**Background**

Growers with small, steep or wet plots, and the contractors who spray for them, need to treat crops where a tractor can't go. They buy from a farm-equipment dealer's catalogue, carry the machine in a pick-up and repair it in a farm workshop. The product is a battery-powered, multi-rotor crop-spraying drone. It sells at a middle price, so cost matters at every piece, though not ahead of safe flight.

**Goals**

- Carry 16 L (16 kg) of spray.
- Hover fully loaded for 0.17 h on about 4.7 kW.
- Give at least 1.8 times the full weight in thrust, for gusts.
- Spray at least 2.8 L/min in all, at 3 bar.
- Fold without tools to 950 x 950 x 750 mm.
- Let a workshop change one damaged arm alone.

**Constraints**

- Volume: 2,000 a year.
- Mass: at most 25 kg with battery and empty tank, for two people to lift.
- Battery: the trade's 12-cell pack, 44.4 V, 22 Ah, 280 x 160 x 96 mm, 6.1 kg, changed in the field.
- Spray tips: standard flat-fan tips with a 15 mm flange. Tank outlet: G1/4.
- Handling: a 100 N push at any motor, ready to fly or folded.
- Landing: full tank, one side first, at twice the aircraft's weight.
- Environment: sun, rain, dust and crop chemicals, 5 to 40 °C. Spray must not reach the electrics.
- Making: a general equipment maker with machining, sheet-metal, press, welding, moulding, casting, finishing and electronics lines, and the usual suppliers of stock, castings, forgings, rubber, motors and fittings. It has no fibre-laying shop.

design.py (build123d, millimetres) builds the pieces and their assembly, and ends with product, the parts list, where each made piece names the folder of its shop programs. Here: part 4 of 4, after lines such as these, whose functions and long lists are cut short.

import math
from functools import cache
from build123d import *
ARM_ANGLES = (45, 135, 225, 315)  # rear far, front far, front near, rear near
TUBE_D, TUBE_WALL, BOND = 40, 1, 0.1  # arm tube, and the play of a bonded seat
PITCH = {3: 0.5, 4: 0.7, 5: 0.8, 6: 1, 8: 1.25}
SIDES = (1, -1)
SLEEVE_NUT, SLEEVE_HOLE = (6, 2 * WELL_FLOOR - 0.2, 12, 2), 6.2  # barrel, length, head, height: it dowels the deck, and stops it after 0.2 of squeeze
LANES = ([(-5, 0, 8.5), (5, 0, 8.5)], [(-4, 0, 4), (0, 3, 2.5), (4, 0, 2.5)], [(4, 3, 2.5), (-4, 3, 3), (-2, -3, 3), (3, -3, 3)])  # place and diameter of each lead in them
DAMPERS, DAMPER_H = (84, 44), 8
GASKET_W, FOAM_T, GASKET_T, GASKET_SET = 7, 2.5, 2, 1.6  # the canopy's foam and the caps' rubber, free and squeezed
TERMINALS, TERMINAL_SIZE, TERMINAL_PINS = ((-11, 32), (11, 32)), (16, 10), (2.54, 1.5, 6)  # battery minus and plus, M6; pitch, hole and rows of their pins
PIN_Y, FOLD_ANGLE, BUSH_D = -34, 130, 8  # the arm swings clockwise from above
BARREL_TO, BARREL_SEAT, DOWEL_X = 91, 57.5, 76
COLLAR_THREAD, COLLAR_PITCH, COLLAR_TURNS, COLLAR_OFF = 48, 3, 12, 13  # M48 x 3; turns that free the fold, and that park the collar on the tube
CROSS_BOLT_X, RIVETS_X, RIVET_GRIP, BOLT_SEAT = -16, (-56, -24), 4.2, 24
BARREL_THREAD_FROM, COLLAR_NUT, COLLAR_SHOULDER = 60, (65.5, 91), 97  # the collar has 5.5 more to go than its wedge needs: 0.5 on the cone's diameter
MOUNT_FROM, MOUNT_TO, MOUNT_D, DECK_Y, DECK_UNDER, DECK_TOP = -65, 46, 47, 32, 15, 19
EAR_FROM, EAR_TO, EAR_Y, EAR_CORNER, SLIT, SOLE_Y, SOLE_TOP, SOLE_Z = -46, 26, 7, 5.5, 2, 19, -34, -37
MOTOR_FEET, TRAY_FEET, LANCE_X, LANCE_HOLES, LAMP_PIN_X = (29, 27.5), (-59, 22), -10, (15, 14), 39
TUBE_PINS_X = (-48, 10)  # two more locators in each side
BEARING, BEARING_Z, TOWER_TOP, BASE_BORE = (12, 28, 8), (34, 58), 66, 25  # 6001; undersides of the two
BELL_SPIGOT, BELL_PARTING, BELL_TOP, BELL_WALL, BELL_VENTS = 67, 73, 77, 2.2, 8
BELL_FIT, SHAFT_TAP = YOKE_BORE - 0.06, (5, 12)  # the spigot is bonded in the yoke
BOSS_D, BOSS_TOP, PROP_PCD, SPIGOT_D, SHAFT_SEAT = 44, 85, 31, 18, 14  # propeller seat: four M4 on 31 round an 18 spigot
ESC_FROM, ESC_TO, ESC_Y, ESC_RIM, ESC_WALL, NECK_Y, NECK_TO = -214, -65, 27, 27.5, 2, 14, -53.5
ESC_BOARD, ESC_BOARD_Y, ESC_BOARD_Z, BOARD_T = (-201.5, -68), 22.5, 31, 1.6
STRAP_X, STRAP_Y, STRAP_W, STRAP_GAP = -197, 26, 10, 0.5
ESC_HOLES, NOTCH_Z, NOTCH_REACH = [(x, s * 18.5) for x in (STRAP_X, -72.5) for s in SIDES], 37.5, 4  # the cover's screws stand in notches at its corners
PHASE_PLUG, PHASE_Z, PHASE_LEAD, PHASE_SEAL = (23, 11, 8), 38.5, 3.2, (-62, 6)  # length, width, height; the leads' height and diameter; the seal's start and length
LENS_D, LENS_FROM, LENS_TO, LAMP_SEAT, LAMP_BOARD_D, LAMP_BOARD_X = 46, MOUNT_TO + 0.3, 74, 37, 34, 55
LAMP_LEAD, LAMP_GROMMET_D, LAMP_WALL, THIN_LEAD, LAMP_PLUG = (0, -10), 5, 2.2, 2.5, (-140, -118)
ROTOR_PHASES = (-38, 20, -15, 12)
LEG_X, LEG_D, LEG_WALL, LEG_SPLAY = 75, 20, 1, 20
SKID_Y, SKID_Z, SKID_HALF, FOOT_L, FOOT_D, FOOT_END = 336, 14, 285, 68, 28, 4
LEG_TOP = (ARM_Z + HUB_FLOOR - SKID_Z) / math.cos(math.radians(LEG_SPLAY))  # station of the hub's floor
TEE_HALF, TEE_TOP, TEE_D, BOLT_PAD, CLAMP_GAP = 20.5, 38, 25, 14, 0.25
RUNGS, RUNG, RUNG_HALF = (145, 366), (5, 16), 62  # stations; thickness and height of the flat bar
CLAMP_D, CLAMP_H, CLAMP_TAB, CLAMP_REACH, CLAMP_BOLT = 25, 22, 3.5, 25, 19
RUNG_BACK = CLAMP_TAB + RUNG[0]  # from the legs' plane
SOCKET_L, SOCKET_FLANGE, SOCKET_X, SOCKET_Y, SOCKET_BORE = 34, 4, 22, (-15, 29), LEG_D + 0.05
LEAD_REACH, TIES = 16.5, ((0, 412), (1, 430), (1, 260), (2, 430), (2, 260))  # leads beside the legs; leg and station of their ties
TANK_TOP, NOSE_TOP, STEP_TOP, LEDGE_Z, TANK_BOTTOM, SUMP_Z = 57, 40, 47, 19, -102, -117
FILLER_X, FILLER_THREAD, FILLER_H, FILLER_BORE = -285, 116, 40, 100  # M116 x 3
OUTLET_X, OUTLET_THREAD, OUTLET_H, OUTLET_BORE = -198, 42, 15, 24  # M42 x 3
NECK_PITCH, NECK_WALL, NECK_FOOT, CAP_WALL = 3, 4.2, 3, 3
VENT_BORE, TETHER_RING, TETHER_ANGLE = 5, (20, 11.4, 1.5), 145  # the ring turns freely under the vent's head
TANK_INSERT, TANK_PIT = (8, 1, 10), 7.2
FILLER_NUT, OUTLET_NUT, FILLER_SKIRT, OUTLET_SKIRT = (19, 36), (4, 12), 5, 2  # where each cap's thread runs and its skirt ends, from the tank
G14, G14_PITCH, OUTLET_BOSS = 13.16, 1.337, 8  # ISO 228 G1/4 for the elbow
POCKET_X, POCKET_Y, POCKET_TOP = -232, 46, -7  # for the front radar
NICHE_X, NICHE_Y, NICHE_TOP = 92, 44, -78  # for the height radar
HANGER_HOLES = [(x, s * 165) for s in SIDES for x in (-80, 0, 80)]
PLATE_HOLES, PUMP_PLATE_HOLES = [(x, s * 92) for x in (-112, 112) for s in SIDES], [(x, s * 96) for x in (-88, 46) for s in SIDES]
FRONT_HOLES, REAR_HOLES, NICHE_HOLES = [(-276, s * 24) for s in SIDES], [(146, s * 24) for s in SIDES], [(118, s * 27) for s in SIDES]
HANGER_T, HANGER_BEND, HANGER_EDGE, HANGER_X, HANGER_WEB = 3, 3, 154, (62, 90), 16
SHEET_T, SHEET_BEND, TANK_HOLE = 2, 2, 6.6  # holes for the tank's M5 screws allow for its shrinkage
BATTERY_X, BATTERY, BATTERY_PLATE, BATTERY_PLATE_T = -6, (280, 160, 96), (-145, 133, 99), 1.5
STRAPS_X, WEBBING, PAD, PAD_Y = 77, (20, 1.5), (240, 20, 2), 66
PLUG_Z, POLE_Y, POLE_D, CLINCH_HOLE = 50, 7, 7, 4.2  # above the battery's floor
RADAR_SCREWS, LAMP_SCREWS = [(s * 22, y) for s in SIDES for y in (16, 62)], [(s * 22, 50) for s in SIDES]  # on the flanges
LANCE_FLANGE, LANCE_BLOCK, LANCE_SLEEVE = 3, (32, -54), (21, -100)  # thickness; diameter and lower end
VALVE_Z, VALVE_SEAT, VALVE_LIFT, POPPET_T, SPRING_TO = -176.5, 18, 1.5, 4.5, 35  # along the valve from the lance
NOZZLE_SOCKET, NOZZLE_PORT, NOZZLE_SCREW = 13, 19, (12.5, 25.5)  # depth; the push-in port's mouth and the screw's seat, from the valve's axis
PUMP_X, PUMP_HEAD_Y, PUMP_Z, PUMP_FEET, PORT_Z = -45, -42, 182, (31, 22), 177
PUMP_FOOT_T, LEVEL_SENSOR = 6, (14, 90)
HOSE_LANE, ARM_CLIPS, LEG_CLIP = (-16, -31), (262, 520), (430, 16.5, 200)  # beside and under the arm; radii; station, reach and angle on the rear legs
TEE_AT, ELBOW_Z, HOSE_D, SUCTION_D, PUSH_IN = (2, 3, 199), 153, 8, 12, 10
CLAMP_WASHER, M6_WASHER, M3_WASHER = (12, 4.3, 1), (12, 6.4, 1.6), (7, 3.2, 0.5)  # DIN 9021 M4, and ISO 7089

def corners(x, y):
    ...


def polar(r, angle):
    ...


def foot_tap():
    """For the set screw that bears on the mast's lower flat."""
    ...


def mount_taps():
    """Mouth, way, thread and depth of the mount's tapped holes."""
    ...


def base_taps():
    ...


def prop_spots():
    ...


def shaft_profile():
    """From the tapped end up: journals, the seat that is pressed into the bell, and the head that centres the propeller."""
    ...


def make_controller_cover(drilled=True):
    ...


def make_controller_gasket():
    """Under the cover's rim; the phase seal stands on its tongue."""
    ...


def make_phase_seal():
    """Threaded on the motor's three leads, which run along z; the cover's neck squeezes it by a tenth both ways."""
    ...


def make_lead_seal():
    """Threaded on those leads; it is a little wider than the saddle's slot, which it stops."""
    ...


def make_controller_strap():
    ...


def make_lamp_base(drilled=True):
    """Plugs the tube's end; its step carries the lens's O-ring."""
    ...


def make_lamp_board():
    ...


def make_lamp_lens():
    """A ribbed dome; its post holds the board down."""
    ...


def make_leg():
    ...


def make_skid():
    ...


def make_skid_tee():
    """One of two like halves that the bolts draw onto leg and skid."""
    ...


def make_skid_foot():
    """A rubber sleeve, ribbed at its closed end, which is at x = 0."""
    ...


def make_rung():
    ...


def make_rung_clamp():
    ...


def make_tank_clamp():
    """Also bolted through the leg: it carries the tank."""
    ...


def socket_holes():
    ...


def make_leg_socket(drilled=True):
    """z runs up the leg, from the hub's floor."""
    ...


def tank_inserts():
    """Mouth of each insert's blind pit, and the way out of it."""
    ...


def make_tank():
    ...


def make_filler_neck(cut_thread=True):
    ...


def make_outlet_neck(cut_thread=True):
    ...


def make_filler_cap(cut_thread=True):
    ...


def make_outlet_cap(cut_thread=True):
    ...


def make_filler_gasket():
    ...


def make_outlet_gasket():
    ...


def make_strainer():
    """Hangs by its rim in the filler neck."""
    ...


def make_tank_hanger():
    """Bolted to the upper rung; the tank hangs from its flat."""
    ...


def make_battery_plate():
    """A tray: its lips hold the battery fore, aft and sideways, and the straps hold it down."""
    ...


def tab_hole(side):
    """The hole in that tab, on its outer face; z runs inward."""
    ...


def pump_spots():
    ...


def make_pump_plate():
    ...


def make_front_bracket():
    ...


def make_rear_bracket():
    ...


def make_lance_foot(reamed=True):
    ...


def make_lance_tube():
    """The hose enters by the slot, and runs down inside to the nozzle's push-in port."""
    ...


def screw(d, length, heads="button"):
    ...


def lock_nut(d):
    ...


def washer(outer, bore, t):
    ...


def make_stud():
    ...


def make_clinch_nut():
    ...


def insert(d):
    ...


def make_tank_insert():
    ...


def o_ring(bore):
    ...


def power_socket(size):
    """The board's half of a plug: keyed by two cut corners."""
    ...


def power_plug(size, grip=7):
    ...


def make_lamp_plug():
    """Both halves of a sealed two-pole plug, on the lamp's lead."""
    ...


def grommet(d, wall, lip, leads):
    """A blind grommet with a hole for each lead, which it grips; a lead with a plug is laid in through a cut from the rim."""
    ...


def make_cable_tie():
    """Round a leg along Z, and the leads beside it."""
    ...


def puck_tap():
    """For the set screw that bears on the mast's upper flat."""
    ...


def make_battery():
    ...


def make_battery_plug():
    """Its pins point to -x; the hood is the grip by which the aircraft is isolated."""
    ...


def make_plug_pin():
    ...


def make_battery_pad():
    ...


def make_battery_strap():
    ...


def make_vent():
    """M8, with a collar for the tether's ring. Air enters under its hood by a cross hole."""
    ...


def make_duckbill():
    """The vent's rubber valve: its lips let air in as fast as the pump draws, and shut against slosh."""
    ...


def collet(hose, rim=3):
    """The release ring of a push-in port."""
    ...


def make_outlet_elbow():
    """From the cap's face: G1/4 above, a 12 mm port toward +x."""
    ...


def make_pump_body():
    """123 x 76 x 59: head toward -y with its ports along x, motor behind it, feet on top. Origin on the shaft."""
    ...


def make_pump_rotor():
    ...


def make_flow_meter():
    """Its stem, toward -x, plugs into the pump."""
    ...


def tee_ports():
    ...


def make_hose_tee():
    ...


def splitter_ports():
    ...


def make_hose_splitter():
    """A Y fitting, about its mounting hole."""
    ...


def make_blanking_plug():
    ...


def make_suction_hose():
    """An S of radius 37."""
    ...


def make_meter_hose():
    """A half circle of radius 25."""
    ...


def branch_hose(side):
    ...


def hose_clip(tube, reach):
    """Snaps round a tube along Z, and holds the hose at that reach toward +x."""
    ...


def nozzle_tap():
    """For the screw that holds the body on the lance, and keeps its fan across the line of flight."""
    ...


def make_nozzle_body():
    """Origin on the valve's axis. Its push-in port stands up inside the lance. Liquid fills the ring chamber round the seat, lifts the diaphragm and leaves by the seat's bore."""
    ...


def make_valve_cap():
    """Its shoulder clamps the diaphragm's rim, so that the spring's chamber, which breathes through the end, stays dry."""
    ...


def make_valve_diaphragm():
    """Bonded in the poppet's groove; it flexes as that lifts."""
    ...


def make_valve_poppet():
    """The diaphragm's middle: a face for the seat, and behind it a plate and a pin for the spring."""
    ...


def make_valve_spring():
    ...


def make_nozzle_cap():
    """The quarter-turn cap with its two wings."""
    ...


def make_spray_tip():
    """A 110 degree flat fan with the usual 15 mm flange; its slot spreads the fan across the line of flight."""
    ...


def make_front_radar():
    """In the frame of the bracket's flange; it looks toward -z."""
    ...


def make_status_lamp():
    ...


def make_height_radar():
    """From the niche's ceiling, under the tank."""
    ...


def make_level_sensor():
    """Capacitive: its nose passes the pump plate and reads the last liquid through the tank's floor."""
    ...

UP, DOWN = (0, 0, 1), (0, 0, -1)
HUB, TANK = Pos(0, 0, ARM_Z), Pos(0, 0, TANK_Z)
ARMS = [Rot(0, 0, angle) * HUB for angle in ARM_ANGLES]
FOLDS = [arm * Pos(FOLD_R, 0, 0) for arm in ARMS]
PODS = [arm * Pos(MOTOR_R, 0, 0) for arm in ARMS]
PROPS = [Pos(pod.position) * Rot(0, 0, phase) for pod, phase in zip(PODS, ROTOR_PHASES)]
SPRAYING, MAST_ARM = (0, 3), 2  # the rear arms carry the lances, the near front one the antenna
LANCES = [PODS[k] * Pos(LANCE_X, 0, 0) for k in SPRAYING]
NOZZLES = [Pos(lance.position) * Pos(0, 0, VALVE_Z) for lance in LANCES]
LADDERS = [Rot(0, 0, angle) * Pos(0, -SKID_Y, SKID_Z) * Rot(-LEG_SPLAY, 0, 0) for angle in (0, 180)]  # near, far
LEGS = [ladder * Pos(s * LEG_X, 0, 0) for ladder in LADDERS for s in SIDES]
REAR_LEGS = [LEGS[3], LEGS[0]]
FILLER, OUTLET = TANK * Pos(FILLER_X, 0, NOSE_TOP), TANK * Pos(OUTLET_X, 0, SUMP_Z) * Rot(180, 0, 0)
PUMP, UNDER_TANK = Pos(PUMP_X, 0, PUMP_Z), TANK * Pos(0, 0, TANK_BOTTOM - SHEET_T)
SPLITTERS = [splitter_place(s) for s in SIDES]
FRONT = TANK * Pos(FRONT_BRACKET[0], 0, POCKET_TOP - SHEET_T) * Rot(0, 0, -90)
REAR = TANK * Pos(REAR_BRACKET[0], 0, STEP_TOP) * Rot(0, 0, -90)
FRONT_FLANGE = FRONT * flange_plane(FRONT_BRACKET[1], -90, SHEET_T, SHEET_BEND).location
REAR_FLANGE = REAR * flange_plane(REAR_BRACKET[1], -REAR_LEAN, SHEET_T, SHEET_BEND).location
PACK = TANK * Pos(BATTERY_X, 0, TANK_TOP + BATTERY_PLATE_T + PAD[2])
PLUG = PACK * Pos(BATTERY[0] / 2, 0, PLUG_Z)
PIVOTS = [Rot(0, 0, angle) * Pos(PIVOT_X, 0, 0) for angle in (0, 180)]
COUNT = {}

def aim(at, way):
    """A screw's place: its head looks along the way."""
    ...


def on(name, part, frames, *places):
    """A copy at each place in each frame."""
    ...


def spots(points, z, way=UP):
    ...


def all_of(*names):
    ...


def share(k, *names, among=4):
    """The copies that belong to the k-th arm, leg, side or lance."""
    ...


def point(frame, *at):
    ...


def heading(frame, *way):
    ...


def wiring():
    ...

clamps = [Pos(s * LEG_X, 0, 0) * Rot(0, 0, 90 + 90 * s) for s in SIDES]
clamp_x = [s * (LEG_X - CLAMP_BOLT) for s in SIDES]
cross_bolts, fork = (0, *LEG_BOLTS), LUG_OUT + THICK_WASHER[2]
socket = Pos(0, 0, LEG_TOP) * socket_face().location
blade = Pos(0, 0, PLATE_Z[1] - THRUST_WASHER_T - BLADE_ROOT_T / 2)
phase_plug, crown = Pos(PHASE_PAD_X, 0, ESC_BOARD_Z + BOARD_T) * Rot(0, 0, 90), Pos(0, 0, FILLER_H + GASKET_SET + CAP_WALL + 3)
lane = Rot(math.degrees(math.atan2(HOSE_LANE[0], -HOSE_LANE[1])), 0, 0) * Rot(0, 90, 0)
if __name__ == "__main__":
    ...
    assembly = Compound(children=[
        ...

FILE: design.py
        *on("Controller cover", make_controller_cover(), PODS),  # Controller cover
        *on("Controller gasket", make_controller_gasket(), PODS, Pos(0, 0, ESC_RIM)),  # Controller gasket
        *on("Lead seal", make_lead_seal(), PODS),  # Lead seal
        *on("Phase seal", make_phase_seal(), PODS, Pos(PHASE_SEAL[0], 0, 0) * Plane.YZ.location),  # Phase seal
        *on("Phase socket", power_socket(PHASE_PLUG), PODS, phase_plug),  # Phase socket
        *on("Phase plug", power_plug(PHASE_PLUG, 3), PODS, phase_plug),  # Phase plug
        *on("Saddle insert", insert(3), PODS, *spots(ESC_HOLES, ESC_BOARD_Z)),  # Saddle insert
        *on("Controller washer", washer(*M3_WASHER), PODS, *spots(ESC_HOLES, NOTCH_Z)),  # Controller washer
        *on("Controller screw", screw(3, 12), PODS, *spots(ESC_HOLES, NOTCH_Z + M3_WASHER[2])),  # Controller screw
        *on("Saddle screw", screw(3, 12), PODS, *spots([(TRAY_FEET[0], s * TRAY_FEET[1]) for s in SIDES], ESC_RIM)),  # Saddle screw
        *on("Controller strap", make_controller_strap(), PODS, Pos(STRAP_X, 0, 0)),  # Controller strap
        *on("Strap insert", insert(3), PODS, *spots([(STRAP_X, s * STRAP_Y) for s in SIDES], STRAP_GAP, DOWN)),  # Strap insert
        *on("Strap screw", screw(3, 8), PODS, *spots([(STRAP_X, s * STRAP_Y) for s in SIDES], -STRAP_GAP - 3, DOWN)),  # Strap screw
        *on("Lamp base", make_lamp_base(), PODS),  # Lamp base
        *on("Lamp insert", insert(3), PODS, aim((LAMP_BOARD_X, 0, 0), (1, 0, 0))),  # Lamp insert
        *on("Lamp seal", o_ring(LAMP_SEAT), PODS, aim((MOUNT_TO + 4, 0, 0), (1, 0, 0))),  # Lamp seal
        *on("Lamp board", make_lamp_board(), PODS, Pos(LAMP_BOARD_X, 0, 0) * Rot(0, 90, 0)),  # Lamp board
        *on("Lamp lens", make_lamp_lens(), PODS),  # Lamp lens
        *on("Lamp grommet", grommet(LAMP_GROMMET_D, LAMP_WALL, 0.8, [(0, 0, THIN_LEAD)]), PODS, aim((LAMP_BOARD_X - 2 - LAMP_WALL, *LAMP_LEAD), (1, 0, 0))),  # Lamp grommet
        *on("Lamp plug", make_lamp_plug(), PODS, Pos(0, *LAMP_LEAD)),  # Lamp plug
        *on("Lens washer", washer(*M3_WASHER), PODS, aim((LENS_TO, 0, 0), (1, 0, 0))),  # Lens washer
        *on("Lens screw", screw(3, 25, "cap"), PODS, aim((LENS_TO + 0.5, 0, 0), (1, 0, 0))),  # Lens screw
        *on("Mount locator", screw(3, 8), PODS, *[aim((LAMP_PIN_X, s * MOUNT_D / 2, 0), (0, s, 0)) for s in SIDES]),  # Mount locator
        *on("Tube locator", screw(3, 5), PODS, *[aim((x, s * MOUNT_D / 2, 0), (0, s, 0)) for s in SIDES for x in TUBE_PINS_X]),  # Tube locator
        # Landing gear
        *on("Leg", make_leg(), LEGS),  # Leg
        *on("Skid", make_skid(), LADDERS),  # Skid
        *on("Skid foot", make_skid_foot(), LADDERS, *[Rot(0, 0, a) * Pos(SKID_HALF, 0, 0) for a in (0, 180)]),  # Skid foot
        *on("Skid tee", make_skid_tee(), LEGS, Pos(), Rot(0, 0, 180)),  # Skid tee
        *on("Leg socket", make_leg_socket(), LEGS, Pos(0, 0, LEG_TOP)),  # Leg socket
        *on("Socket screw", screw(4, 12), LEGS, *[socket * p for p in spots(socket_holes(), -SOCKET_FLANGE, DOWN)]),  # Socket screw
        *on("Leg bolt", screw(4, 35), LEGS, *[aim((0, -BOLT_PAD, z), (0, -1, 0)) for z in cross_bolts]),  # Leg bolt
        *on("Clamp bolt", screw(4, 30), LEGS, aim((0, -CLAMP_D / 2, RUNGS[1]), (0, -1, 0))),  # Clamp bolt
        *on("Leg nut", lock_nut(4), LEGS, *[aim((0, y, z), (0, 1, 0)) for z, y in (*zip(cross_bolts, [BOLT_PAD] * 3), (RUNGS[1], CLAMP_D / 2))]),  # Leg nut
        *on("Rung", make_rung(), LADDERS, *[Pos(0, CLAMP_TAB + RUNG[0] / 2, z) for z in RUNGS]),  # Rung
        *on("Rung clamp", make_rung_clamp(), LADDERS, *[Pos(0, 0, RUNGS[0]) * p for p in clamps]),  # Rung clamp
        *on("Tank clamp", make_tank_clamp(), LADDERS, *[Pos(0, 0, RUNGS[1]) * p for p in clamps]),  # Tank clamp
        *on("Rung bolt", screw(4, 20), LADDERS, *[aim((x, -CLAMP_TAB, z), (0, -1, 0)) for z in RUNGS for x in clamp_x]),  # Rung bolt
        *on("Rung nut", lock_nut(4), LADDERS, *[aim((x, RUNG_BACK + more, z), (0, 1, 0)) for z, more in zip(RUNGS, (0, HANGER_T)) for x in clamp_x]),  # Rung nut
        *on("Cable tie", make_cable_tie(), [LEGS[leg] * Pos(0, 0, station) * Rot(0, 0, 180 * leg) for leg, station in TIES]),  # Cable tie
        # Tank and battery
        *on("Tank", make_tank(), TANK),  # Tank
        *on("Tank insert", make_tank_insert(), TANK, *[aim((x, y, z), (0, 0, way)) for x, y, z, way in tank_inserts()]),  # Tank insert
        *on("Tank hanger", make_tank_hanger(), TANK, *[Rot(0, 0, a) * Pos(0, HANGER_EDGE, LEDGE_Z) for a in (180, 0)]),  # Tank hanger
        *on("Upper tank screw", screw(5, 10), TANK, *spots(HANGER_HOLES, LEDGE_Z + HANGER_T), *spots(PLATE_HOLES, TANK_TOP + BATTERY_PLATE_T), *spots(REAR_HOLES, STEP_TOP + SHEET_T)),  # Upper tank screw
        *on("Lower tank screw", screw(5, 10), TANK, *spots(PUMP_PLATE_HOLES, TANK_BOTTOM - SHEET_T, DOWN), *spots(FRONT_HOLES, POCKET_TOP - SHEET_T, DOWN), *spots(NICHE_HOLES, NICHE_TOP - 3, DOWN)),  # Lower tank screw
        *on("Filler neck", make_filler_neck(), FILLER),  # Filler neck
        *on("Strainer", make_strainer(), FILLER, Pos(0, 0, NECK_FOOT)),  # Strainer
        *on("Filler gasket", make_filler_gasket(), FILLER, Pos(0, 0, FILLER_H + GASKET_SET - GASKET_T)),  # Filler gasket
        *on("Filler cap", make_filler_cap(), FILLER),  # Filler cap
        *on("Vent", make_vent(), FILLER, crown),  # Vent
        *on("Duckbill", make_duckbill(), FILLER, crown),  # Duckbill
        *on("Tether ring", washer(*TETHER_RING), FILLER, crown),  # Tether ring
        *on("Outlet neck", make_outlet_neck(), OUTLET),  # Outlet neck
        *on("Outlet gasket", make_outlet_gasket(), OUTLET, Pos(0, 0, OUTLET_H + GASKET_SET - GASKET_T)),  # Outlet gasket
        *on("Outlet cap", make_outlet_cap(), OUTLET),  # Outlet cap
        *on("Outlet elbow", make_outlet_elbow(), OUTLET, Pos(0, 0, OUTLET_H + GASKET_SET + OUTLET_BOSS) * Rot(180, 0, 0)),  # Outlet elbow
        *on("Battery plate", make_battery_plate(), TANK, Pos(0, 0, TANK_TOP)),  # Battery plate
        *on("Battery pad", make_battery_pad(), PACK, *[Pos(0, s * PAD_Y, -PAD[2]) for s in SIDES]),  # Battery pad
        *on("Battery", make_battery(), PACK),  # Battery
        *on("Battery strap", make_battery_strap(), TANK, *[Pos(s * STRAPS_X, 0, TANK_TOP) for s in SIDES]),  # Battery strap
        *on("Battery plug", make_battery_plug(), PLUG),  # Battery plug
        *on("Plug pin", make_plug_pin(), PLUG, *[Pos(0, s * POLE_Y, 0) for s in SIDES]),  # Plug pin
        *on("Front bracket", make_front_bracket(), FRONT),  # Front bracket
        *on("Front radar", make_front_radar(), FRONT_FLANGE),  # Front radar
        *on("Radar screw", screw(3, 8), FRONT_FLANGE, *spots(RADAR_SCREWS, SHEET_T)),  # Radar screw
        *on("Rear bracket", make_rear_bracket(), REAR),  # Rear bracket
        *on("Status lamp", make_status_lamp(), REAR_FLANGE),  # Status lamp
        *on("Status lamp screw", screw(3, 6), REAR_FLANGE, *spots(LAMP_SCREWS, 0, DOWN)),  # Status lamp screw
        *on("Height radar", make_height_radar(), TANK, Pos(0, 0, NICHE_TOP)),  # Height radar
        # Spray gear
        *on("Pump plate", make_pump_plate(), UNDER_TANK),  # Pump plate
        *on("Pump body", make_pump_body(), PUMP),  # Pump body
        *on("Pump rotor", make_pump_rotor(), PUMP),  # Pump rotor
        *on("Pump collet", collet(SUCTION_D), PUMP, aim((-56, PUMP_HEAD_Y, PORT_Z - PUMP_Z), (-1, 0, 0))),  # Pump collet
        *on("Pump stud", make_stud(), UNDER_TANK, *spots(pump_spots(), SHEET_T, DOWN)),  # Pump stud
        *on("Pump nut", lock_nut(4), UNDER_TANK, *spots(pump_spots(), -PUMP_FOOT_T, DOWN)),  # Pump nut
        *on("Splitter nut", make_clinch_nut(), UNDER_TANK, *[tab_hole(s) * Pos(0, 0, SHEET_T) for s in SIDES]),  # Splitter nut
        *on("Level sensor", make_level_sensor(), UNDER_TANK, Pos(*LEVEL_SENSOR)),  # Level sensor
        *on("Flow meter", make_flow_meter(), Pos(PUMP_X + 40, PUMP_HEAD_Y, PORT_Z)),  # Flow meter
        *on("Hose tee", make_hose_tee(), Pos(TEE_AT)),  # Hose tee
        *on("Tee collet", collet(HOSE_D), Pos(TEE_AT), *[aim(*p) for p in tee_ports()]),  # Tee collet
        *on("Hose splitter", make_hose_splitter(), SPLITTERS),  # Hose splitter
        *on("Splitter collet", collet(HOSE_D), SPLITTERS, *[aim(*p) for p in splitter_ports()]),  # Splitter collet
        *on("Blanking plug", make_blanking_plug(), [frame * aim(*p) for frame, p in zip(SPLITTERS, splitter_ports()[1:])]),  # Blanking plug
        *on("Splitter screw", screw(3, 16), SPLITTERS, Pos(0, 0, 5)),  # Splitter screw
        *on("Suction hose", make_suction_hose(), Pos()),  # Suction hose
        *on("Meter hose", make_meter_hose(), Pos()),  # Meter hose
        *on("Far hose", branch_hose(1), Pos()),  # Far hose
        *on("Near hose", branch_hose(-1), Pos()),  # Near hose
        *on("Leg clip", hose_clip(LEG_D, LEG_CLIP[1]), [leg * Pos(0, 0, LEG_CLIP[0]) * Rot(0, 0, 270 + s * (270 - LEG_CLIP[2])) for leg, s in zip(REAR_LEGS, SIDES)]),  # Leg clip
        *on("Arm clip", hose_clip(TUBE_D, math.hypot(*HOSE_LANE)), [ARMS[k] for k in SPRAYING], *[Pos(r, 0, 0) * lane for r in ARM_CLIPS]),  # Arm clip
        *on("Lance foot", make_lance_foot(), LANCES),  # Lance foot
        *on("Lance screw", screw(3, 6), LANCES, *spots(corners(*LANCE_HOLES), SOLE_Z - LANCE_FLANGE, DOWN)),  # Lance screw
        *on("Lance tube", make_lance_tube(), LANCES),  # Lance tube
        *on("Nozzle body", make_nozzle_body(), NOZZLES),  # Nozzle body
        *on("Nozzle collet", collet(HOSE_D, 2.6), NOZZLES, Pos(0, 0, NOZZLE_PORT)),  # Nozzle collet
        *on("Nozzle screw", screw(3, 6), NOZZLES, aim(nozzle_tap()[0], (-1, 0, 0))),  # Nozzle screw
        *on("Valve diaphragm", make_valve_diaphragm(), NOZZLES),  # Valve diaphragm
        *on("Valve poppet", make_valve_poppet(), NOZZLES),  # Valve poppet
        *on("Valve spring", make_valve_spring(), NOZZLES, aim((VALVE_SEAT + POPPET_T, 0, 0), (1, 0, 0))),  # Valve spring
        *on("Valve cap", make_valve_cap(), NOZZLES),  # Valve cap
        *on("Spray tip", make_spray_tip(), NOZZLES),  # Spray tip
        *on("Nozzle cap", make_nozzle_cap(), NOZZLES),  # Nozzle cap
    ])


    def thread(male, d, pitch, a, b):
        return {"male": male, "d": d, "pitch": pitch, "from": list(a), "to": list(b)}

    def taps(holes):
        return [thread(False, d, PITCH[d], at, Vector(at) + Vector(way) * depth) for at, way, d, depth, *_ in holes]

    def made(material, finish, *names, **words):
        return {name: {"folder": name.lower().replace(" ", "_"), "material": material, "finish": finish, **words} for name in names}

    def bought(what, *names, **words):
        return {name: {"bought": what, **words} for name in names}

    def unit(what, name, finish, grams, material="PA6", **words):
        return bought(what, name, finish=finish, grams=grams, material=material, **words)

    NYLON, ALLOY, SHEET, CAST, BLACK, ANODISED = "PA6-GF30", "aluminium 6061-T6", "aluminium 5052-H32", "aluminium A380", "black plastic", "#1c1c1e anodised"
    KIT, PUMP_UNIT = "frameless outrunner motor 9616, 36 slots, 42 poles, 100 rpm/V, 50 V 3600 W", "brushless motor 48 V 60 W with diaphragm pump head, 5 L/min, 0.35 MPa, IP67"
    NOZZLE, ANTENNA = "spray nozzle body with 8 mm push-in port, screen and diaphragm anti-drip valve, 0.07 MPa", "satellite antenna with compass, 5 V"
    TEE, SPLITTER, PLUG_UNIT = "push-in tee 8 mm", "push-in Y fitting 8 mm", "anti-spark battery plug, 180 A, 350 A peak"
    VENT, PHASE_UNIT = "duckbill air inlet valve M8 with O-ring, 10 L/min at 10 mbar", "keyed three-pole motor plug with 4 mm contacts, 60 A, 120 A peak"
    TANK_BLUE = "#7db7d3 translucent plastic"
    pieces = {
        **made(NYLON, BLACK, "Hub tub", "Hub deck", "Fold socket", "Controller saddle", "Controller strap", "Lamp base", "Skid tee", "Leg socket", "Lance foot"),
        **made(NYLON, "#3a3a3c plastic", "Blade", "Reverse blade"),
        **made(ALLOY, "black paint", "Fold knuckle", threads=[thread(True, COLLAR_THREAD, COLLAR_PITCH, (BARREL_TO, 0, 0), (BARREL_THREAD_FROM, 0, 0))]),
        **made(NYLON, BLACK, "Fold collar", threads=[thread(False, COLLAR_THREAD, COLLAR_PITCH, (COLLAR_NUT[0], 0, 0), (COLLAR_NUT[1], 0, 0))]),
        **made("ASA", "#e0a92e plastic", "Canopy"),
        **made("PC V0", BLACK, "Board cover"),
        **made("PC", "#1f9d63 plastic", "Lamp lens"),
        **made("rubber EPDM", "black rubber", "Filler gasket", "Outlet gasket", "Skid foot", "Phase seal", "Lead seal"),
        **made("foam", "black rubber", "Canopy gasket", "Controller gasket"),  # closed-cell EPDM
        **made("FR4", "green plastic", "Distribution board", "Controller board", "Lamp board"),
        **made("aluminium 7075-T6", ANODISED, "Inner tube", "Outer tube", "Leg", "Skid"),
        **made(ALLOY, ANODISED, "Lance tube"),
        **made(ALLOY, ANODISED, "Antenna root", threads=taps([foot_tap()])),
        **made(ALLOY, ANODISED, "Motor mount", threads=taps(mount_taps())),
        **made(ALLOY, ANODISED, "Arm root", "Antenna mast", "Rung", "Rung clamp", "Tank clamp", "Propeller block"),
        **made(ALLOY, "aluminium", "Inner spacer", "Outer spacer"),
        **made("aluminium 7075-T6", ANODISED, "Propeller plate"),
        **made(SHEET, ANODISED, "Avionics tray", "Fold cover", "Tank hanger", "Battery plate", "Pump plate", "Front bracket", "Rear bracket"),

        **made(CAST, "black paint", "Motor base", threads=taps(base_taps())),
        **made(CAST, "black paint", "Motor bell", threads=taps([((*p, BOSS_TOP), DOWN, 4, BOSS_TOP - BELL_TOP + BELL_WALL) for p in prop_spots()])),
        **made(CAST, "#2a2a2c paint", "Controller cover"),
        **made("mild steel S235", "black paint", "Rotor yoke"),
        **made("alloy steel 42CrMo4", "blackened steel", "Motor shaft", threads=taps([((0, 0, shaft_profile()[0][1]), UP, *SHAFT_TAP)])),
        **made("stainless steel 303", "stainless steel", "Fold bush", "Pivot bush"),
        **made("stainless steel 304", "stainless steel", "Bearing retainer"),
        **made("HDPE", TANK_BLUE, "Tank"),
        **made("HDPE", TANK_BLUE, "Filler neck", threads=[thread(True, FILLER_THREAD, NECK_PITCH, (0, 0, FILLER_H), (0, 0, FILLER_NUT[0] - 3))]),
        **made("HDPE", TANK_BLUE, "Outlet neck", threads=[thread(True, OUTLET_THREAD, NECK_PITCH, (0, 0, OUTLET_H), (0, 0, OUTLET_NUT[0]))]),
        **made("PP", BLACK, "Strainer"),
        **made("PP", BLACK, "Filler cap", threads=[thread(False, FILLER_THREAD, NECK_PITCH, (0, 0, FILLER_NUT[0]), (0, 0, FILLER_NUT[1])), *taps([((0, 0, FILLER_H + GASKET_SET), UP, 8, CAP_WALL + 3)])]),
        **made("PP", BLACK, "Outlet cap", threads=[thread(False, OUTLET_THREAD, NECK_PITCH, (0, 0, OUTLET_NUT[0]), (0, 0, OUTLET_NUT[1])),
                                                   thread(False, G14, G14_PITCH, (0, 0, OUTLET_H + GASKET_SET + OUTLET_BOSS), (0, 0, OUTLET_H + GASKET_SET))]),
        **bought("ISO4762 M3x10", "Board screw"), **bought("ISO4762 M3x25", "Lens screw", finish="blackened steel"),
        **bought("ISO4762 M4x10", "Hub screw"), **bought("ISO4762 M4x14", "Motor screw", "Pinch screw", finish="blackened steel"),
        **bought("ISO7380 M3x6", "Tray screw", "Status lamp screw", "Lance screw", "Nozzle screw", finish="stainless steel"),
        **bought("ISO7380 M3x5", "Tube locator", finish="blackened steel"), **bought("ISO4026 M3x4", "Mast screw", finish="stainless steel"),
        **bought("ISO7380 M3x8", "Canopy screw", "Retainer screw", "Strap screw", "Mount locator", "Radar screw", finish="stainless steel"),
        **bought("ISO7380 M3x12", "Root locator", "Saddle screw", "Controller screw", finish="stainless steel"),
        **bought("ISO7380 M3x16", "Splitter screw", finish="stainless steel"), **bought("ISO7380 M4x12", "Socket screw", finish="stainless steel"),
        **bought("ISO7380 M4x20", "Rung bolt", finish="stainless steel"), **bought("ISO7380 M4x30", "Propeller screw", finish="blackened steel"),
        **bought("ISO7380 M4x35", "Leg bolt", finish="stainless steel"), **bought("ISO7380 M4x30", "Clamp bolt", finish="stainless steel"),
        **bought("ISO7380 M6x10", "Terminal screw"), **bought("DIN137 M6", "Terminal washer"), **bought("NYLON M3", "Lens washer", "Controller washer", finish=BLACK),
        **bought(f"RIVET 3x{RIVET_GRIP}", "Sleeve rivet", finish="stainless steel"),  # blind rivets, set from outside
        **bought("ISO7380 M5x10", "Shaft screw", "Upper tank screw", "Lower tank screw", finish="stainless steel"), **bought("ISO4762 M5x65", "Fold bolt", finish="stainless steel"),
        **bought("ISO7380 M6x30", "Pivot bolt", finish="blackened steel"), **bought("ISO7380 M6x60", "Cross bolt", finish="blackened steel"),
        **bought("TAPPING 2.9x9.5", "Cover screw", finish="stainless steel"), **bought("ISO2338 4x44", "Knuckle dowel"),
        **bought("ISO10511 M4", "Leg nut", "Rung nut", "Pump nut", finish="stainless steel"), **bought("ISO7040 M5", "Fold nut", finish="blackened steel"),
        **bought("ISO7040 M6", "Cross nut", "Pivot nut", finish="blackened steel"), **bought("ISO7089 M6", "Cross washer", "Pivot washer", finish="blackened steel"),
        **unit("two nested disc springs 15 x 5.2 x 0.7, 1500 N", "Fold disc springs", "blackened steel", 1.7, "spring steel"),
        **unit("shim ring DIN 988 8 x 16 x 0.5", "Fold shim", "stainless steel", 0.6, "stainless steel 304"),
        **unit("curved spring washer 12.5 x 19 x 0.5, 60 N", "Blade wave washer", "stainless steel", 0.6, "spring steel", flexible=True),  # 1.5 high when free
        **bought("STUD M4x16", "Pump stud"), **bought("CLINCH M3", "Splitter nut"), **bought("ORING 37x2", "Lamp seal"), **bought("ORING 40x2", "Collar ring"),
        **bought("INSERT M3x5", "Board insert", "Deck insert", "Strap insert", "Saddle insert", "Lamp insert"), **bought("INSERT M4x8", "Socket insert"),
        **unit("self-tapping threaded insert M5, M8 x 1 outside, 10 long", "Tank insert", "stainless steel", 2, "stainless steel 303",
               threads=[thread(True, TANK_INSERT[0], -TANK_INSERT[1], (0, 0, 0), (0, 0, -TANK_INSERT[2])), *taps([((0, 0, 0), DOWN, 5, TANK_INSERT[2])])]),
        **unit("flat-head sleeve nut M4, barrel 6 x 11.8, head 12, hexagon socket", "Sleeve nut", "stainless steel", 3, "stainless steel 303", threads=taps([((0, 0, -SLEEVE_NUT[1]), UP, 4, SLEEVE_NUT[1] - 1)])),
        **unit("large washer DIN 9021 M4", "Hub washer", "stainless steel", 0.8, "stainless steel 304"), **unit("thick washer DIN 7349 M5", "Fold washer", "blackened steel", 2.4, "steel C45"),
        **unit("nylon spacer 8 x 6.2 x 36", "Bolt sleeve", "white plastic", 0.8), **unit("nylon washer 11.4 x 20 x 1.5, with an eye for a cord", "Tether ring", BLACK, 0.4),
        **bought("BEARING 6001", "Bearing outer ring", "Bearing inner ring"),
        **bought("large washer DIN 9021 M5", "Shaft washer", finish="blackened steel", grams=1.5, material="stainless steel 304"),
        **unit("PTFE thrust washer 12 x 20 x 1", "Thrust washer", BLACK, 0.4, "PTFE"),
        **unit(KIT, "Stator core", "steel", 285, "electrical steel M270-35A"), **unit(KIT, "Stator winding", "copper", 150, "copper"), **unit(KIT, "Magnet ring", "nickel", 72, "neodymium"),
        **unit("thermal pad 60 x 40 x 2.5", "Thermal pad", "grey rubber", 12, "silicone"),
        **{f"{name} grommet": {"bought": f"slit rubber grommet 22 for {len(leads)} leads", "finish": "black rubber", "grams": 3, "material": "rubber EPDM"}
           for name, leads in zip(("Battery", "Pump", "Sensor"), LANES)},
        **unit("rubber grommet 5 x 2.5", "Lamp grommet", "black rubber", 0.2, "rubber EPDM"), **unit("cable tie 3.6 wide", "Cable tie", BLACK, 0.5, flexible=True),
        **unit("slit rubber bush 8 x 3.2", "Mast grommet", "black rubber", 0.4, "rubber EPDM"),
        **unit("slit rubber grommet 39 x 8 for 3 leads", "Arm grommet", "black rubber", 11, "rubber EPDM"),
        **unit("slit rubber grommet 39 x 8 for 4 leads", "Antenna arm grommet", "black rubber", 11, "rubber EPDM"),
        **unit("self-adhesive water-repellent mesh vent 18 for a 10 hole, IP65, 18 L/min at 10 mbar", "Breather", "black fabric", 0.1, "fabric"),
        **bought("self-adhesive closed-cell foam tape 2.5 x 1.5", "Side seam tape", "End seam tape", finish="black rubber", grams=0.2, material="foam"),
        **unit("XT90 socket, 45 A, 90 A peak", "Arm socket", "yellow plastic", 7), **unit("XT90 plug, 45 A, 90 A peak", "Arm plug", "yellow plastic", 7),
        **unit("XT30 socket, 30 A", "Service socket", "yellow plastic", 1), **unit("XT30 plug, 30 A", "Service plug", "yellow plastic", 1),
        **unit(PHASE_UNIT, "Phase socket", "yellow plastic", 4), **unit(PHASE_UNIT, "Phase plug", "yellow plastic", 4), **unit("sealed two-pole inline plug, 2 A", "Lamp plug", BLACK, 1.5),
        **unit("press-fit board terminal M6, 16 x 16, 36 pins, 340 A", "Power terminal", "brass", 20, "brass C360", threads=taps([((0, 0, TERMINAL_SIZE[1]), DOWN, 6, TERMINAL_SIZE[1] - 1)])),
        **unit("ring lug M6 for 6 AWG", "Cable lug", "copper", 7, "copper"),
        **unit("vibration damper 10 x 8, M3", "Damper", "black rubber", 2, "rubber NR", threads=[thread(True, 3, 0.5, (0, 0, 0), (0, 0, -5)), *taps([((0, 0, DAMPER_H), DOWN, 3, 5.5)])]),
        **unit("flight controller with inertial sensors and barometer, 5 V 3 W", "Flight controller", "aluminium", 85, ALLOY),
        **unit("regulator with pack voltage sensing, 60 V to 5 V 5 A and 12 V 2 A", "Regulator", "#2a2a2c paint", 40, ALLOY),
        **unit("radio receiver 2.4 GHz, 5 V", "Receiver", BLACK, 17),
        **unit(ANTENNA, "Antenna base", BLACK, 15, threads=taps([puck_tap()])), **unit(ANTENNA, "Antenna dome", "white plastic", 25),
        **unit("lithium-polymer battery 12S 44.4 V 22 Ah with protection and thermistor", "Battery", "#2b2b2d plastic", 6100),
        **unit(PLUG_UNIT, "Battery plug", BLACK, 62), **unit(PLUG_UNIT, "Plug pin", "brass", 4, "brass C360"),
        **unit("self-adhesive foam strip 20 x 2", "Battery pad", "black rubber", 2, "foam"),
        **unit("hook-and-loop strap 20 mm", "Battery strap", "black fabric", 12, "fabric", flexible=True),
        **unit(VENT, "Vent", BLACK, 1.5, threads=[thread(True, 8, PITCH[8], (0, 0, 0), (0, 0, -7))]), **unit(VENT, "Duckbill", "black rubber", 0.2, "rubber FKM"),
        **unit("obstacle radar 24 GHz, 12 V 2 W", "Front radar", BLACK, 110, threads=taps([((x, y, 0), DOWN, 3, 7) for x, y in RADAR_SCREWS])),
        **unit("height radar 24 GHz, 12 V 1.5 W", "Height radar", BLACK, 45),
        **unit("status lamp module, 5 V 1 W", "Status lamp", BLACK, 25, threads=taps([((x, y, SHEET_T), UP, 3, 5) for x, y in LAMP_SCREWS])),
        **unit(PUMP_UNIT, "Pump body", BLACK, 300), **unit(PUMP_UNIT, "Pump rotor", "steel", 88, "steel C45"), **unit(PUMP_UNIT, "Pump collet", "#2433b0 plastic", 1),
        **unit("capacitive level sensor, 5 V", "Level sensor", BLACK, 8), **unit("turbine flow meter 0.3 to 6 L/min, 5 V", "Flow meter", BLACK, 25),
        **unit("push-in elbow G1/4 with O-ring, to 12 mm", "Outlet elbow", BLACK, 22, threads=[thread(True, G14, G14_PITCH, (0, 0, 0), (0, 0, OUTLET_BOSS))]),
        **unit(TEE, "Hose tee", BLACK, 8), **unit(TEE, "Tee collet", "#2433b0 plastic", 0.4),
        **unit(SPLITTER, "Hose splitter", BLACK, 10), **unit(SPLITTER, "Splitter collet", "#2433b0 plastic", 0.4), **unit("push-in blanking plug 8 mm", "Blanking plug", "#2433b0 plastic", 1),
        **unit("polyurethane hose 12 x 8", "Suction hose", "white plastic", 9, "TPU", flexible=True, tube=SUCTION_D),
        **bought("polyurethane hose 8 x 5", "Meter hose", "Far hose", "Near hose", finish="white plastic", grams=6, material="TPU", flexible=True, tube=HOSE_D),
        **unit("snap-on hose clip 20 and 8", "Leg clip", BLACK, 1, flexible=True), **unit("snap-on hose clip 40 and 8", "Arm clip", BLACK, 2, flexible=True),
        **unit(NOZZLE, "Nozzle body", BLACK, 30, threads=taps([nozzle_tap()])), **unit(NOZZLE, "Nozzle collet", "#2433b0 plastic", 0.4), **unit(NOZZLE, "Valve cap", BLACK, 10),
        **unit(NOZZLE, "Valve poppet", "black rubber", 1, "rubber FKM"), **unit(NOZZLE, "Valve diaphragm", "black rubber", 0.5, "rubber FKM"),
        **made("stainless steel 304", "stainless steel", "Valve spring"),
        **unit("quarter-turn nozzle cap", "Nozzle cap", "#5fa596 plastic", 10, "acetal (POM)"), **unit("flat-fan spray tip 110-04", "Spray tip", "#5fa596 plastic", 2, "acetal (POM)"),
    }

    def pairs(a, b, how):
        """Each copy of a with the copy of b that it belongs to."""
        a, b = (all_of(x) if isinstance(x, str) else x for x in (a, b))
        return [[copy, b[n * len(b) // len(a)], how] for n, copy in enumerate(a)]

    def put(copies, way=None, travel=40, **words):
        copies = all_of(copies) if isinstance(copies, str) and copies in COUNT else [copies] if isinstance(copies, str) else copies
        return {"put": copies, **({"from": list(way), "travel": travel} if way else {}), **words}

    def built(name, steps, way=None, travel=40):
        """Steps done aside, and then the whole put in."""
        return [{"group": name, "steps": steps}, put(f"@{name}", way, travel)]

    roots = all_of("Arm root")
    roots.insert(MAST_ARM, "Antenna root-1")
    arm_grommets = all_of("Arm grommet")
    arm_grommets.insert(MAST_ARM, "Antenna arm grommet-1")
    blades = [share(k // 2, ("Blade", "Reverse blade")[k % 2], among=2) for k in range(4)]
    senses = SIDES * 2  # diagonal pairs turn the same way
    lance_parts = ("Lance foot", "Lance screw", "Lance tube", "Nozzle body", "Nozzle collet", "Nozzle screw", "Valve diaphragm", "Valve spring", "Valve cap", "Spray tip", "Nozzle cap")
    stowed = {}  # the blades laid back along their arms
    bodies, joints, stops, drives, arm_steps, prop_steps = {"frame": ["Hub tub-1"]}, [], [], [], [], []
    for k, (angle, phase, sense) in enumerate(zip(ARM_ANGLES, ROTOR_PHASES, senses)):
        stowed.update({f"rotor {k + 1}": (angle + 90 - phase) * sense % 360, f"blade {k + 1}a": 90, f"blade {k + 1}b": -90})
    for k, (fold, pod, prop, sense) in enumerate(zip(FOLDS, PODS, PROPS, senses)):
        n = k + 1
        of = lambda *names, k=k: share(k, *names)
        out, back, left, right = (heading(fold, *way) for way in ((1, 0, 0), (-1, 0, 0), (0, 1, 0), (0, -1, 0)))
        bodies[f"arm {n}"] = of("Fold knuckle", "Knuckle dowel", "Outer tube", "Motor mount", "Pinch screw", "Motor screw", "Motor base", "Bearing outer ring", "Outer spacer", "Bearing retainer",
                                "Retainer screw", "Stator core", "Stator winding", "Controller saddle", "Controller board", "Thermal pad", "Controller cover", "Controller screw", "Saddle screw",
                                "Controller strap", "Strap insert", "Strap screw", "Lamp base", "Lamp insert", "Lamp seal", "Lamp board", "Lamp lens",
                                "Lamp grommet", "Lamp plug", "Lens washer", "Lens screw", "Mount locator", "Tube locator", "Controller gasket", "Lead seal", "Phase seal", "Phase socket",
                                "Phase plug", "Saddle insert", "Controller washer")
        if k in SPRAYING:
            bodies[f"arm {n}"] += share(SPRAYING.index(k), *lance_parts, among=2) + share(SPRAYING.index(k), "Arm clip", among=2)[1:]
        bodies[f"collar {n}"] = of("Fold collar", "Collar ring")
        bodies[f"rotor {n}"] = of("Motor shaft", "Motor bell", "Rotor yoke", "Magnet ring", "Bearing inner ring", "Inner spacer", "Shaft washer", "Shaft screw", "Propeller plate", "Propeller block",
                                  "Propeller screw", "Pivot bush", "Blade wave washer", "Thrust washer", "Pivot washer", "Pivot bolt", "Pivot nut")
        joints += [
            {"name": f"fold {n}", "type": "hinge", "on": "frame", "moves": f"arm {n}", "at": point(fold, 0, PIN_Y, 0), "axis": DOWN, "range": [0, FOLD_ANGLE],
             "after": {f"collar {n}": 360 * COLLAR_TURNS, **stowed}, "holds_by": [of("Fold shim")[0], *of("Fold knuckle")]},  # the nut is set to 1,500 N on its disc springs, for 4.5 N m of friction
            {"name": f"collar {n}", "type": "screw", "on": f"arm {n}", "moves": f"collar {n}", "at": point(fold, BARREL_TO, 0, 0), "axis": out, "pitch": COLLAR_PITCH, "range": [0, 360 * COLLAR_OFF],
             "comes_out": True, "holds_by": of("Collar ring", "Outer tube")},
            {"name": f"rotor {n}", "type": "hinge", "on": f"arm {n}", "moves": f"rotor {n}", "at": point(pod, 0, 0, BEARING_Z[1]), "axis": [0, 0, sense]}]
        stops += [{"joint": f"fold {n}", "at": at, "between": of("Fold knuckle", "Fold socket")} for at in (0, FOLD_ANGLE)]
        stops.append({"joint": f"collar {n}", "at": 0, "between": of("Fold collar", "Fold socket")})
        drives.append({"joint": f"rotor {n}", "by": of("Stator core", "Magnet ring"), "rated": 3.8, "peak": 7.6, "speed": 25020, "brake": False})  # 0.095 N m/A at 40 and 80 A; capped at 4,170 rpm, against flutter
        for letter, pivot, copy, wave in zip("ab", PIVOTS, blades[k], of("Blade wave washer")):
            name = f"blade {n}{letter}"
            bodies[name] = [copy]
            joints.append({"name": name, "type": "hinge", "on": f"rotor {n}", "moves": name, "at": point(prop * pivot * blade, 0, 0, 0), "axis": UP, "range": [-90, 90], "holds_by": [wave, copy]})
            stops += [{"joint": name, "at": at, "between": [copy, *of("Propeller block")]} for at in (-90, 90)]
        rotor = [put(of("Motor bell")), put(of("Motor shaft"), UP, 60), put(of("Rotor yoke"), DOWN), put(of("Magnet ring"), DOWN)]
        lower, upper = zip(of("Bearing outer ring"), of("Bearing inner ring"))
        motor = [put(of("Motor base")), put(list(lower), UP), put(of("Outer spacer"), UP), put(of("Inner spacer"), UP), put(list(upper), UP), put(of("Bearing retainer"), UP),
                 put(of("Retainer screw"), UP), put(of("Stator core", "Stator winding"), UP), *built(f"rotor {n}", rotor, UP, 50), put(of("Shaft washer"), DOWN), put(of("Shaft screw"), DOWN)]
        cover = [put(of("Controller cover")), put(of("Thermal pad"), DOWN)]
        saddle = [put(of("Controller saddle")), put(of("Strap insert"), DOWN), put(of("Saddle insert"), UP)]
        board = [put(of("Controller board")), put(of("Phase socket"), UP)]  # its harness is soldered on through the lead seal, and goes down the tube plugs first
        mast = [*built("antenna", [put("Antenna mast"), put(all_of("Antenna base", "Antenna dome"), UP), put("Mast screw-2", out), put("Mast grommet", DOWN)], UP), put("Mast screw-1", out)]
        lamp = [put(of("Lamp base")), put(of("Lamp insert"), out), put(of("Lamp seal"), out), put(of("Lamp grommet"), out),
                *[put(of(name), out) for name in ("Lamp board", "Lamp lens", "Lens washer", "Lens screw")]]
        outer = [put(of("Outer tube")), put(of("Fold knuckle"), back, 60), put(of("Knuckle dowel"), UP, 60)]
        arm_steps += built(f"arm {n}", [
            put(of("Inner tube")), put(roots[k], back, 110), put(of("Fold socket"), out, 90), put(of("Sleeve rivet")[:2], left), put(of("Sleeve rivet")[2:], right),
            put(of("Bolt sleeve"), out, 80), put(of("Cross washer")[0], UP), put(of("Cross bolt"), UP, 70), put(of("Cross washer")[1], DOWN), put(of("Cross nut"), DOWN),
            put(of("Fold cover"), left), put(of("Cover screw"), left), *built(f"outer arm {n}", outer, out, 80),
            put(of("Fold shim"), right), put(of("Fold bush"), UP, 60), put(of("Fold washer")[0], UP), put(of("Fold bolt"), UP, 80),
            put(of("Fold washer")[1], DOWN), put(of("Fold disc springs"), DOWN), put(of("Fold nut"), DOWN),
            *built(f"collar {n}", [put(of("Fold collar")), put(of("Collar ring"), back, 90)], out, 480), put(of("Motor mount"), out, 120), put(of("Lamp plug"), out, 200), *built(f"lamp {n}", lamp, out),
            put(of("Mount locator")[:1] + of("Tube locator")[:2], left), put(of("Mount locator")[1:] + of("Tube locator")[2:], right), put(of("Pinch screw"), left),
            *built(f"saddle {n}", saddle, UP), put(of("Saddle screw"), UP), put(of("Controller strap"), DOWN), put(of("Strap screw"), DOWN),
            put(of("Controller gasket"), UP), put(of("Lead seal"), UP), *built(f"controller {n}", board, UP), *built(f"motor {n}", motor, UP), put(of("Motor screw"), DOWN),
            put(of("Phase seal", "Phase plug"), UP), *built(f"cover {n}", cover, UP), put(of("Controller washer"), UP), put(of("Controller screw"), UP), *(mast if k == MAST_ARM else []),
            put(arm_grommets[k], back)], out, 100)
        plates = of("Propeller plate")
        prop_steps += built(f"propeller {n}", [put(plates[0]), put(of("Propeller block"), UP), put(of("Pivot bush"), UP), put(of("Blade wave washer"), UP), put(blades[k], UP),
                                               put(of("Thrust washer"), UP), put(plates[1], UP), put(of("Pivot washer"), UP), put(of("Pivot bolt"), UP), put(of("Pivot nut"), DOWN)], UP) + [put(of("Propeller screw"), UP)]

    bodies["pump rotor"] = ["Pump rotor-1"]
    joints.append({"name": "pump", "type": "hinge", "on": "frame", "moves": "pump rotor", "at": point(PUMP, 0, 0, 0), "axis": [0, 1, 0]})
    drives.append({"joint": "pump", "by": ["Pump body-1", "Pump rotor-1"], "rated": 0.16, "peak": 0.3, "speed": 18000, "brake": False})
    springs, lance_steps, ladder_steps, hanger_steps = [], [], [], []
    for j, (k, nozzle) in enumerate(zip(SPRAYING, NOZZLES)):
        n = j + 1
        of = lambda *names, j=j: share(j, *names, among=2)
        bodies[f"poppet {n}"] = of("Valve poppet")
        joints.append({"name": f"valve {n}", "type": "slide", "on": f"arm {k + 1}", "moves": f"poppet {n}", "at": point(nozzle, VALVE_SEAT, 0, 0), "axis": [1, 0, 0], "range": [0, VALVE_LIFT], "holds_by": "load"})
        stops += [{"joint": f"valve {n}", "at": at, "between": of("Valve poppet", seat)} for at, seat in ((0, "Nozzle body"), (VALVE_LIFT, "Valve cap"))]
        springs.append({"copy": of("Valve spring")[0], "from": [f"poppet {n}", point(nozzle, VALVE_SEAT + POPPET_T, 0, 0)], "to": [f"arm {k + 1}", point(nozzle, SPRING_TO, 0, 0)]})
        valve = [put(of("Nozzle body", "Nozzle collet")), put(of("Valve poppet", "Valve diaphragm"), (1, 0, 0)), *[put(of(name), (1, 0, 0)) for name in ("Valve spring", "Valve cap")],
                 put(of("Spray tip"), DOWN), put(of("Nozzle cap"), DOWN)]  # the hose is drawn out of the lance's end and pushed into its port first
        lance_steps += built(f"lance {n}", [put(of("Lance foot")), put(of("Lance tube"), DOWN, 70)], DOWN) + [put(of("Lance screw"), DOWN), *built(f"nozzle {n}", valve, DOWN), put(of("Nozzle screw"), (-1, 0, 0))]
        lance_steps += [put(of("Arm clip"), heading(ARMS[k], 0, *HOSE_LANE), 60), put(of("Leg clip"), heading(REAR_LEGS[j], -SIDES[j] * polar(*LEG_CLIP[1:])[0], polar(*LEG_CLIP[1:])[1], 0))]
    for j, ladder in enumerate(LADDERS):
        of = lambda *names, j=j: share(j, *names, among=2)
        outside, inside, rising, ahead, behind = (heading(ladder, *way) for way in ((0, -1, 0), (0, 1, 0), UP, (1, 0, 0), (-1, 0, 0)))
        ladder_steps += built(f"ladder {j + 1}", [
            put(of("Skid")), put(of("Skid foot")[0], ahead, 80), put(of("Skid foot")[1], behind, 80), put(of("Skid tee")[1::2], inside), put(of("Leg"), outside), put(of("Skid tee")[::2], outside),
            put(of("Rung clamp"), rising, 400), put(of("Tank clamp"), rising, 180), put(of("Rung"), inside), put(of("Leg socket"), rising),
            put(of("Leg bolt", "Clamp bolt"), outside, 50), put(of("Leg nut"), inside), put(of("Rung bolt")[:2], outside), put(of("Rung nut")[:2], inside)], DOWN)
        hanger_steps += [put(of("Rung bolt")[2:], outside), put(of("Rung nut")[2:], inside, 10)]

    inserts = all_of("Tank insert")
    upward = sum(way > 0 for *_, way in tank_inserts())
    front = [put("Front bracket"), put("Front radar", (-1, 0, 0)), put("Radar screw", (1, 0, 0))]
    rear = [put("Rear bracket"), put("Status lamp", heading(REAR_FLANGE, *UP)), put("Status lamp screw", heading(REAR_FLANGE, *DOWN))]
    pump = [put("Pump plate"), put("Pump stud", UP), *[put(f"Splitter nut-{j + 1}", heading(frame, *DOWN)) for j, frame in enumerate(SPLITTERS)],
            put("Level sensor", DOWN), put(["Pump body-1", "Pump rotor-1", "Pump collet-1"], DOWN), put("Pump nut", DOWN), put("Flow meter", (1, 0, 0)),
            *[step for j, frame in enumerate(SPLITTERS) for step in (put(share(j, "Hose splitter", "Splitter collet", among=2), heading(frame, *UP)),
                                                                     put(f"Splitter screw-{j + 1}", heading(frame, *UP)), put(f"Blanking plug-{j + 1}", heading(frame, 0, 1, 0)))],
            put(["Far hose-1", "Near hose-1"], in_place="threaded"), put(all_of("Hose tee", "Tee collet"), DOWN), put("Meter hose", in_place="threaded")]
    grommets, tapes = all_of("Battery grommet", "Pump grommet", "Sensor grommet"), all_of("Side seam tape", "End seam tape")
    board = [put("Distribution board"), put(all_of("Arm socket", "Service socket", "Power terminal"), UP)]
    tub = [put("Hub tub"), put("Board insert", UP), put(all_of("Socket insert", "Sleeve nut"), DOWN, 60), put(grommets, DOWN), put(tapes, UP), put("Breather", UP), *built("board", board, UP, 60),
           put("Cable lug", UP), put("Terminal washer", UP), put("Terminal screw", UP), put("Board cover", UP), put("Board screw", UP)]
    tank = [
        put("Tank"), put(inserts[:upward], UP), put(inserts[upward:], DOWN, 120), put("Filler neck", UP), put("Outlet neck", DOWN), put("Strainer", UP, 80),
        *built("filler cap", [put("Filler cap"), put("Filler gasket", DOWN, 50), put("Tether ring", UP), put(all_of("Vent", "Duckbill"), UP)], UP, 50),
        *built("outlet cap", [put("Outlet cap"), put("Outlet gasket", UP), put("Outlet elbow", DOWN)], DOWN),
        put(all_of("Tank hanger", "Battery plate"), UP, 60), *built("rear", rear, UP, 100), put("Upper tank screw", UP), put("Battery pad", UP),
        *built("front", front, DOWN, 120), put("Height radar", DOWN), *built("pump", pump, DOWN, 60), put("Suction hose", in_place="threaded"), put("Lower tank screw", DOWN)]
    past_antenna = [[0, 0, 33], [40, 40, 0], [0, 0, 80]]
    order = [  # each arm slides into its closed saddles, which carry it from then on; its four screws are tightened after its locator
        *tub, *ladder_steps, put("Socket screw", DOWN, 60), *built("tank", tank, DOWN, 400), *hanger_steps,
        *built("deck", [put("Hub deck"), put("Deck insert", UP)], UP), put("Hub washer", UP), put("Hub screw", UP), *arm_steps, put("Root locator", UP),
        put(all_of("Arm plug", "Service plug"), UP, 60), put("Damper", UP), put("Avionics tray", UP), put("Tray screw", UP),
        put(all_of("Flight controller", "Regulator", "Receiver"), UP), *lance_steps, put("Cable tie", in_place="tied"),
        put("Canopy gasket", path=past_antenna), put("Canopy", path=past_antenna), put("Canopy screw", UP), *prop_steps,
        put("Battery", path=[[0, 0, 8], [360, 0, 0]]), put("Battery strap", in_place="threaded"), put(all_of("Battery plug", "Plug pin"), (1, 0, 0))]

    # Every screw in a metal thread without a lock nut gets medium threadlocker, but for the lens and cover screws and the terminals
    joins = [
        *pairs(all_of("Socket insert", "Board insert"), "Hub tub", "press"), *pairs("Deck insert", "Hub deck", "press"),
        *pairs("Strap insert", "Controller saddle", "press"), *pairs("Saddle insert", "Controller saddle", "press"), *pairs("Lamp insert", "Lamp base", "press"),  # all these inserts are knurled and set hot
        *pairs("Lead seal", "Controller saddle", "press"), *pairs("Power terminal", "Distribution board", "press"),
        *pairs(grommets, "Hub tub", "press"), *pairs("Lamp grommet", "Lamp base", "press"),  # held by their lips
        *pairs("Arm plug", "Arm socket", "press"), *pairs("Service plug", "Service socket", "press"), *pairs("Battery plug", "Battery", "press"),  # held by their sprung contacts
        *pairs("Flow meter", "Pump body", "press"), *pairs("Blanking plug", "Hose splitter", "press"), *pairs(all_of("Outlet elbow", "Pump body"), "Suction hose", "press"),
        *pairs(all_of("Meter hose", "Far hose", "Near hose"), "Hose tee", "press"), *pairs("Meter hose", "Flow meter", "press"),
        *pairs(all_of("Far hose", "Near hose"), "Hose splitter", "press"),  # all these are push-in ports: a collet holds and an O-ring seals
        *pairs("Nozzle cap", "Nozzle body", "press"),  # a quarter-turn bayonet
        *pairs("Bearing outer ring", "Motor base", "press"), *pairs("Bearing inner ring", "Motor shaft", "press"),  # transition fits, clamped endwise by retainer and shaft screw
        *pairs("Motor shaft", "Motor bell", "press"),  # it only centres: the shaft screw clamps the bell against the shaft's head
        *pairs("Mast grommet", "Antenna mast", "press"), *pairs(arm_grommets, "Inner tube", "press"), *pairs("Skid foot", "Skid", "press"), *pairs(all_of("Pump stud", "Splitter nut"), "Pump plate", "press"),
        *pairs(all_of("Arm socket", "Service socket"), "Distribution board", "solder"), *pairs("Phase socket", "Controller board", "solder"),
        *pairs(all_of("Flight controller", "Regulator", "Receiver"), "Avionics tray", "glue"), *pairs(tapes, "Hub tub", "glue"), *pairs("Battery pad", "Battery plate", "glue"),
        *pairs("Thermal pad", "Controller cover", "glue"), *pairs("Level sensor", "Pump plate", "glue"), *pairs("Breather", "Hub tub", "glue"),  # all these by their adhesive backs
        *pairs("Inner tube", roots, "glue"), *pairs("Inner tube", "Fold socket", "glue"), *pairs("Outer tube", "Fold knuckle", "glue"), *pairs("Knuckle dowel", "Fold knuckle", "glue"),
        *pairs("Stator core", "Motor base", "glue"), *pairs("Magnet ring", "Rotor yoke", "glue"), *pairs("Rotor yoke", "Motor bell", "glue"),
        *pairs("Lance tube", "Lance foot", "glue"),
        *pairs("Controller strap", "Outer tube", "clamp"), *pairs("Motor mount", "Outer tube", "clamp"),
        *pairs("Rung clamp", "Leg", "clamp"), *pairs("Tank clamp", "Leg", "clamp"), *pairs("Leg clip", ["Leg-4", "Leg-1"], "clamp"),
        *pairs("Arm clip", [f"{tube} tube-{k + 1}" for k in SPRAYING for tube in ("Inner", "Outer")], "clamp"),
        *pairs(all_of("Filler neck", "Outlet neck"), "Tank", "weld"), *pairs("Strainer", "Filler neck", "rests"),
        *pairs("Battery strap", "Battery", "tie"), *pairs("Battery strap", "Battery plate", "tie"), *pairs("Cable tie", [f"Leg-{leg + 1}" for leg, _ in TIES], "tie")]

    spin = {f"rotor {n}": 1800 for n in range(1, 5)}
    product = {
        "name": "16 L crop-spraying quadcopter", "yearly": 2000, "balances": True,
        "pieces": pieces, "bodies": bodies, "joins": joins, "joints": joints, "stops": stops, "drives": drives, "springs": springs, "order": order,
        "bends": [list(pair) for pair in zip(all_of("Valve diaphragm"), all_of("Valve poppet"))],
        "tools": [{"on": "Tank-1", "at": point(TANK, -30, 0, -25), "payload_kg": 16}],
        "carries": [{"on": ["Tank-1"], "newtons": 157}],
        # Supply: the battery gives 44.4 V, 110 A in loaded hover and 320 A for seconds, through its plug (the only isolator) and two 6 AWG leads to the distribution board's terminals.
        # The pack's own protection breaks a short; the motor feeds have no fuse, since one that blew would drop the aircraft.
        # 44.4 V, 27 A each in hover: XT90 plug, a 12 AWG pair through tube and fold, speed controller, three-pole plug, phase leads, stator. No brakes or encoders: the controller reads the windings.
        # Each speed controller reads its shunt: it holds the current to 80 A, and its comparator shuts the bridge at 120 A. It caps the rotor at 4,170 rpm.
        # 44.4 V, 1.4 A, fused at 3 A: XT30 plug and a two-core lead to the pump's own controller. 44.4 V, 1.2 A, fused at 2 A: XT30 plug and a two-core lead to the regulator.
        # 5 V 5 A and 12 V 2 A from the regulator: flight controller, and by its ports receiver, antenna, both radars, status lamp, flow meter and level sensor, each on one multi-core lead.
        # 12 V, 60 mA from each speed controller: its lamp, by a two-core lead with a plug in the tube. Pulse leads run from the flight controller to each speed controller and to the pump.
        # Stop: the receiver disarms the motors, and loss of its link starts a return.
        # Fence: the flight controller arms only once the plot's border is loaded, and holds the aircraft within it.
        # No leads: the braid round each arm's leads at the fold, the filler cap's tether, and the two 8 mm hoses to the lances
        "cables": wiring(),
        "show": [{"move": {**spin, "pump": 1800, "valve 1": VALVE_LIFT, "valve 2": VALVE_LIFT}, "seconds": 2.5, "steady": True},
                 {"move": {**{name: turns + stowed[name] for name, turns in spin.items()}, "valve 1": 0, "valve 2": 0}, "seconds": 0.7},
                 {"move": {**{name: at for name, at in stowed.items() if name not in spin}, **{f"collar {n}": 360 * COLLAR_TURNS for n in range(1, 5)}}, "seconds": 1.3},
                 {"move": {f"fold {n}": FOLD_ANGLE for n in range(1, 5)}, "seconds": 1.8}],
        "spec": {"grams": 20100, "volts": 44.4, "watts": 4700, "run_hours": 0.17,
                 "mates": [["Outlet cap-1", "G1/4"]],
                 "loads": [{"on": "Motor mount-1", "newtons": 216, "way": UP, "at": point(PODS[0], 0, 0, DECK_TOP)},  # a rotor's full thrust
                           {"joint": "fold 1", "newton_metres": 43}],  # a hand at the motor, against the stop
                 "flows": [{"of": "water", "bar": 3, "in": point(nozzle, 0, 0, NOZZLE_PORT - PUSH_IN + 2), "out": point(nozzle, 0, 0, -70), "open": {f"valve {j + 1}": VALVE_LIFT}, "shut": {f"valve {j + 1}": 0}, "bore": 2}
                           for j, nozzle in enumerate(NOZZLES)]},
    }
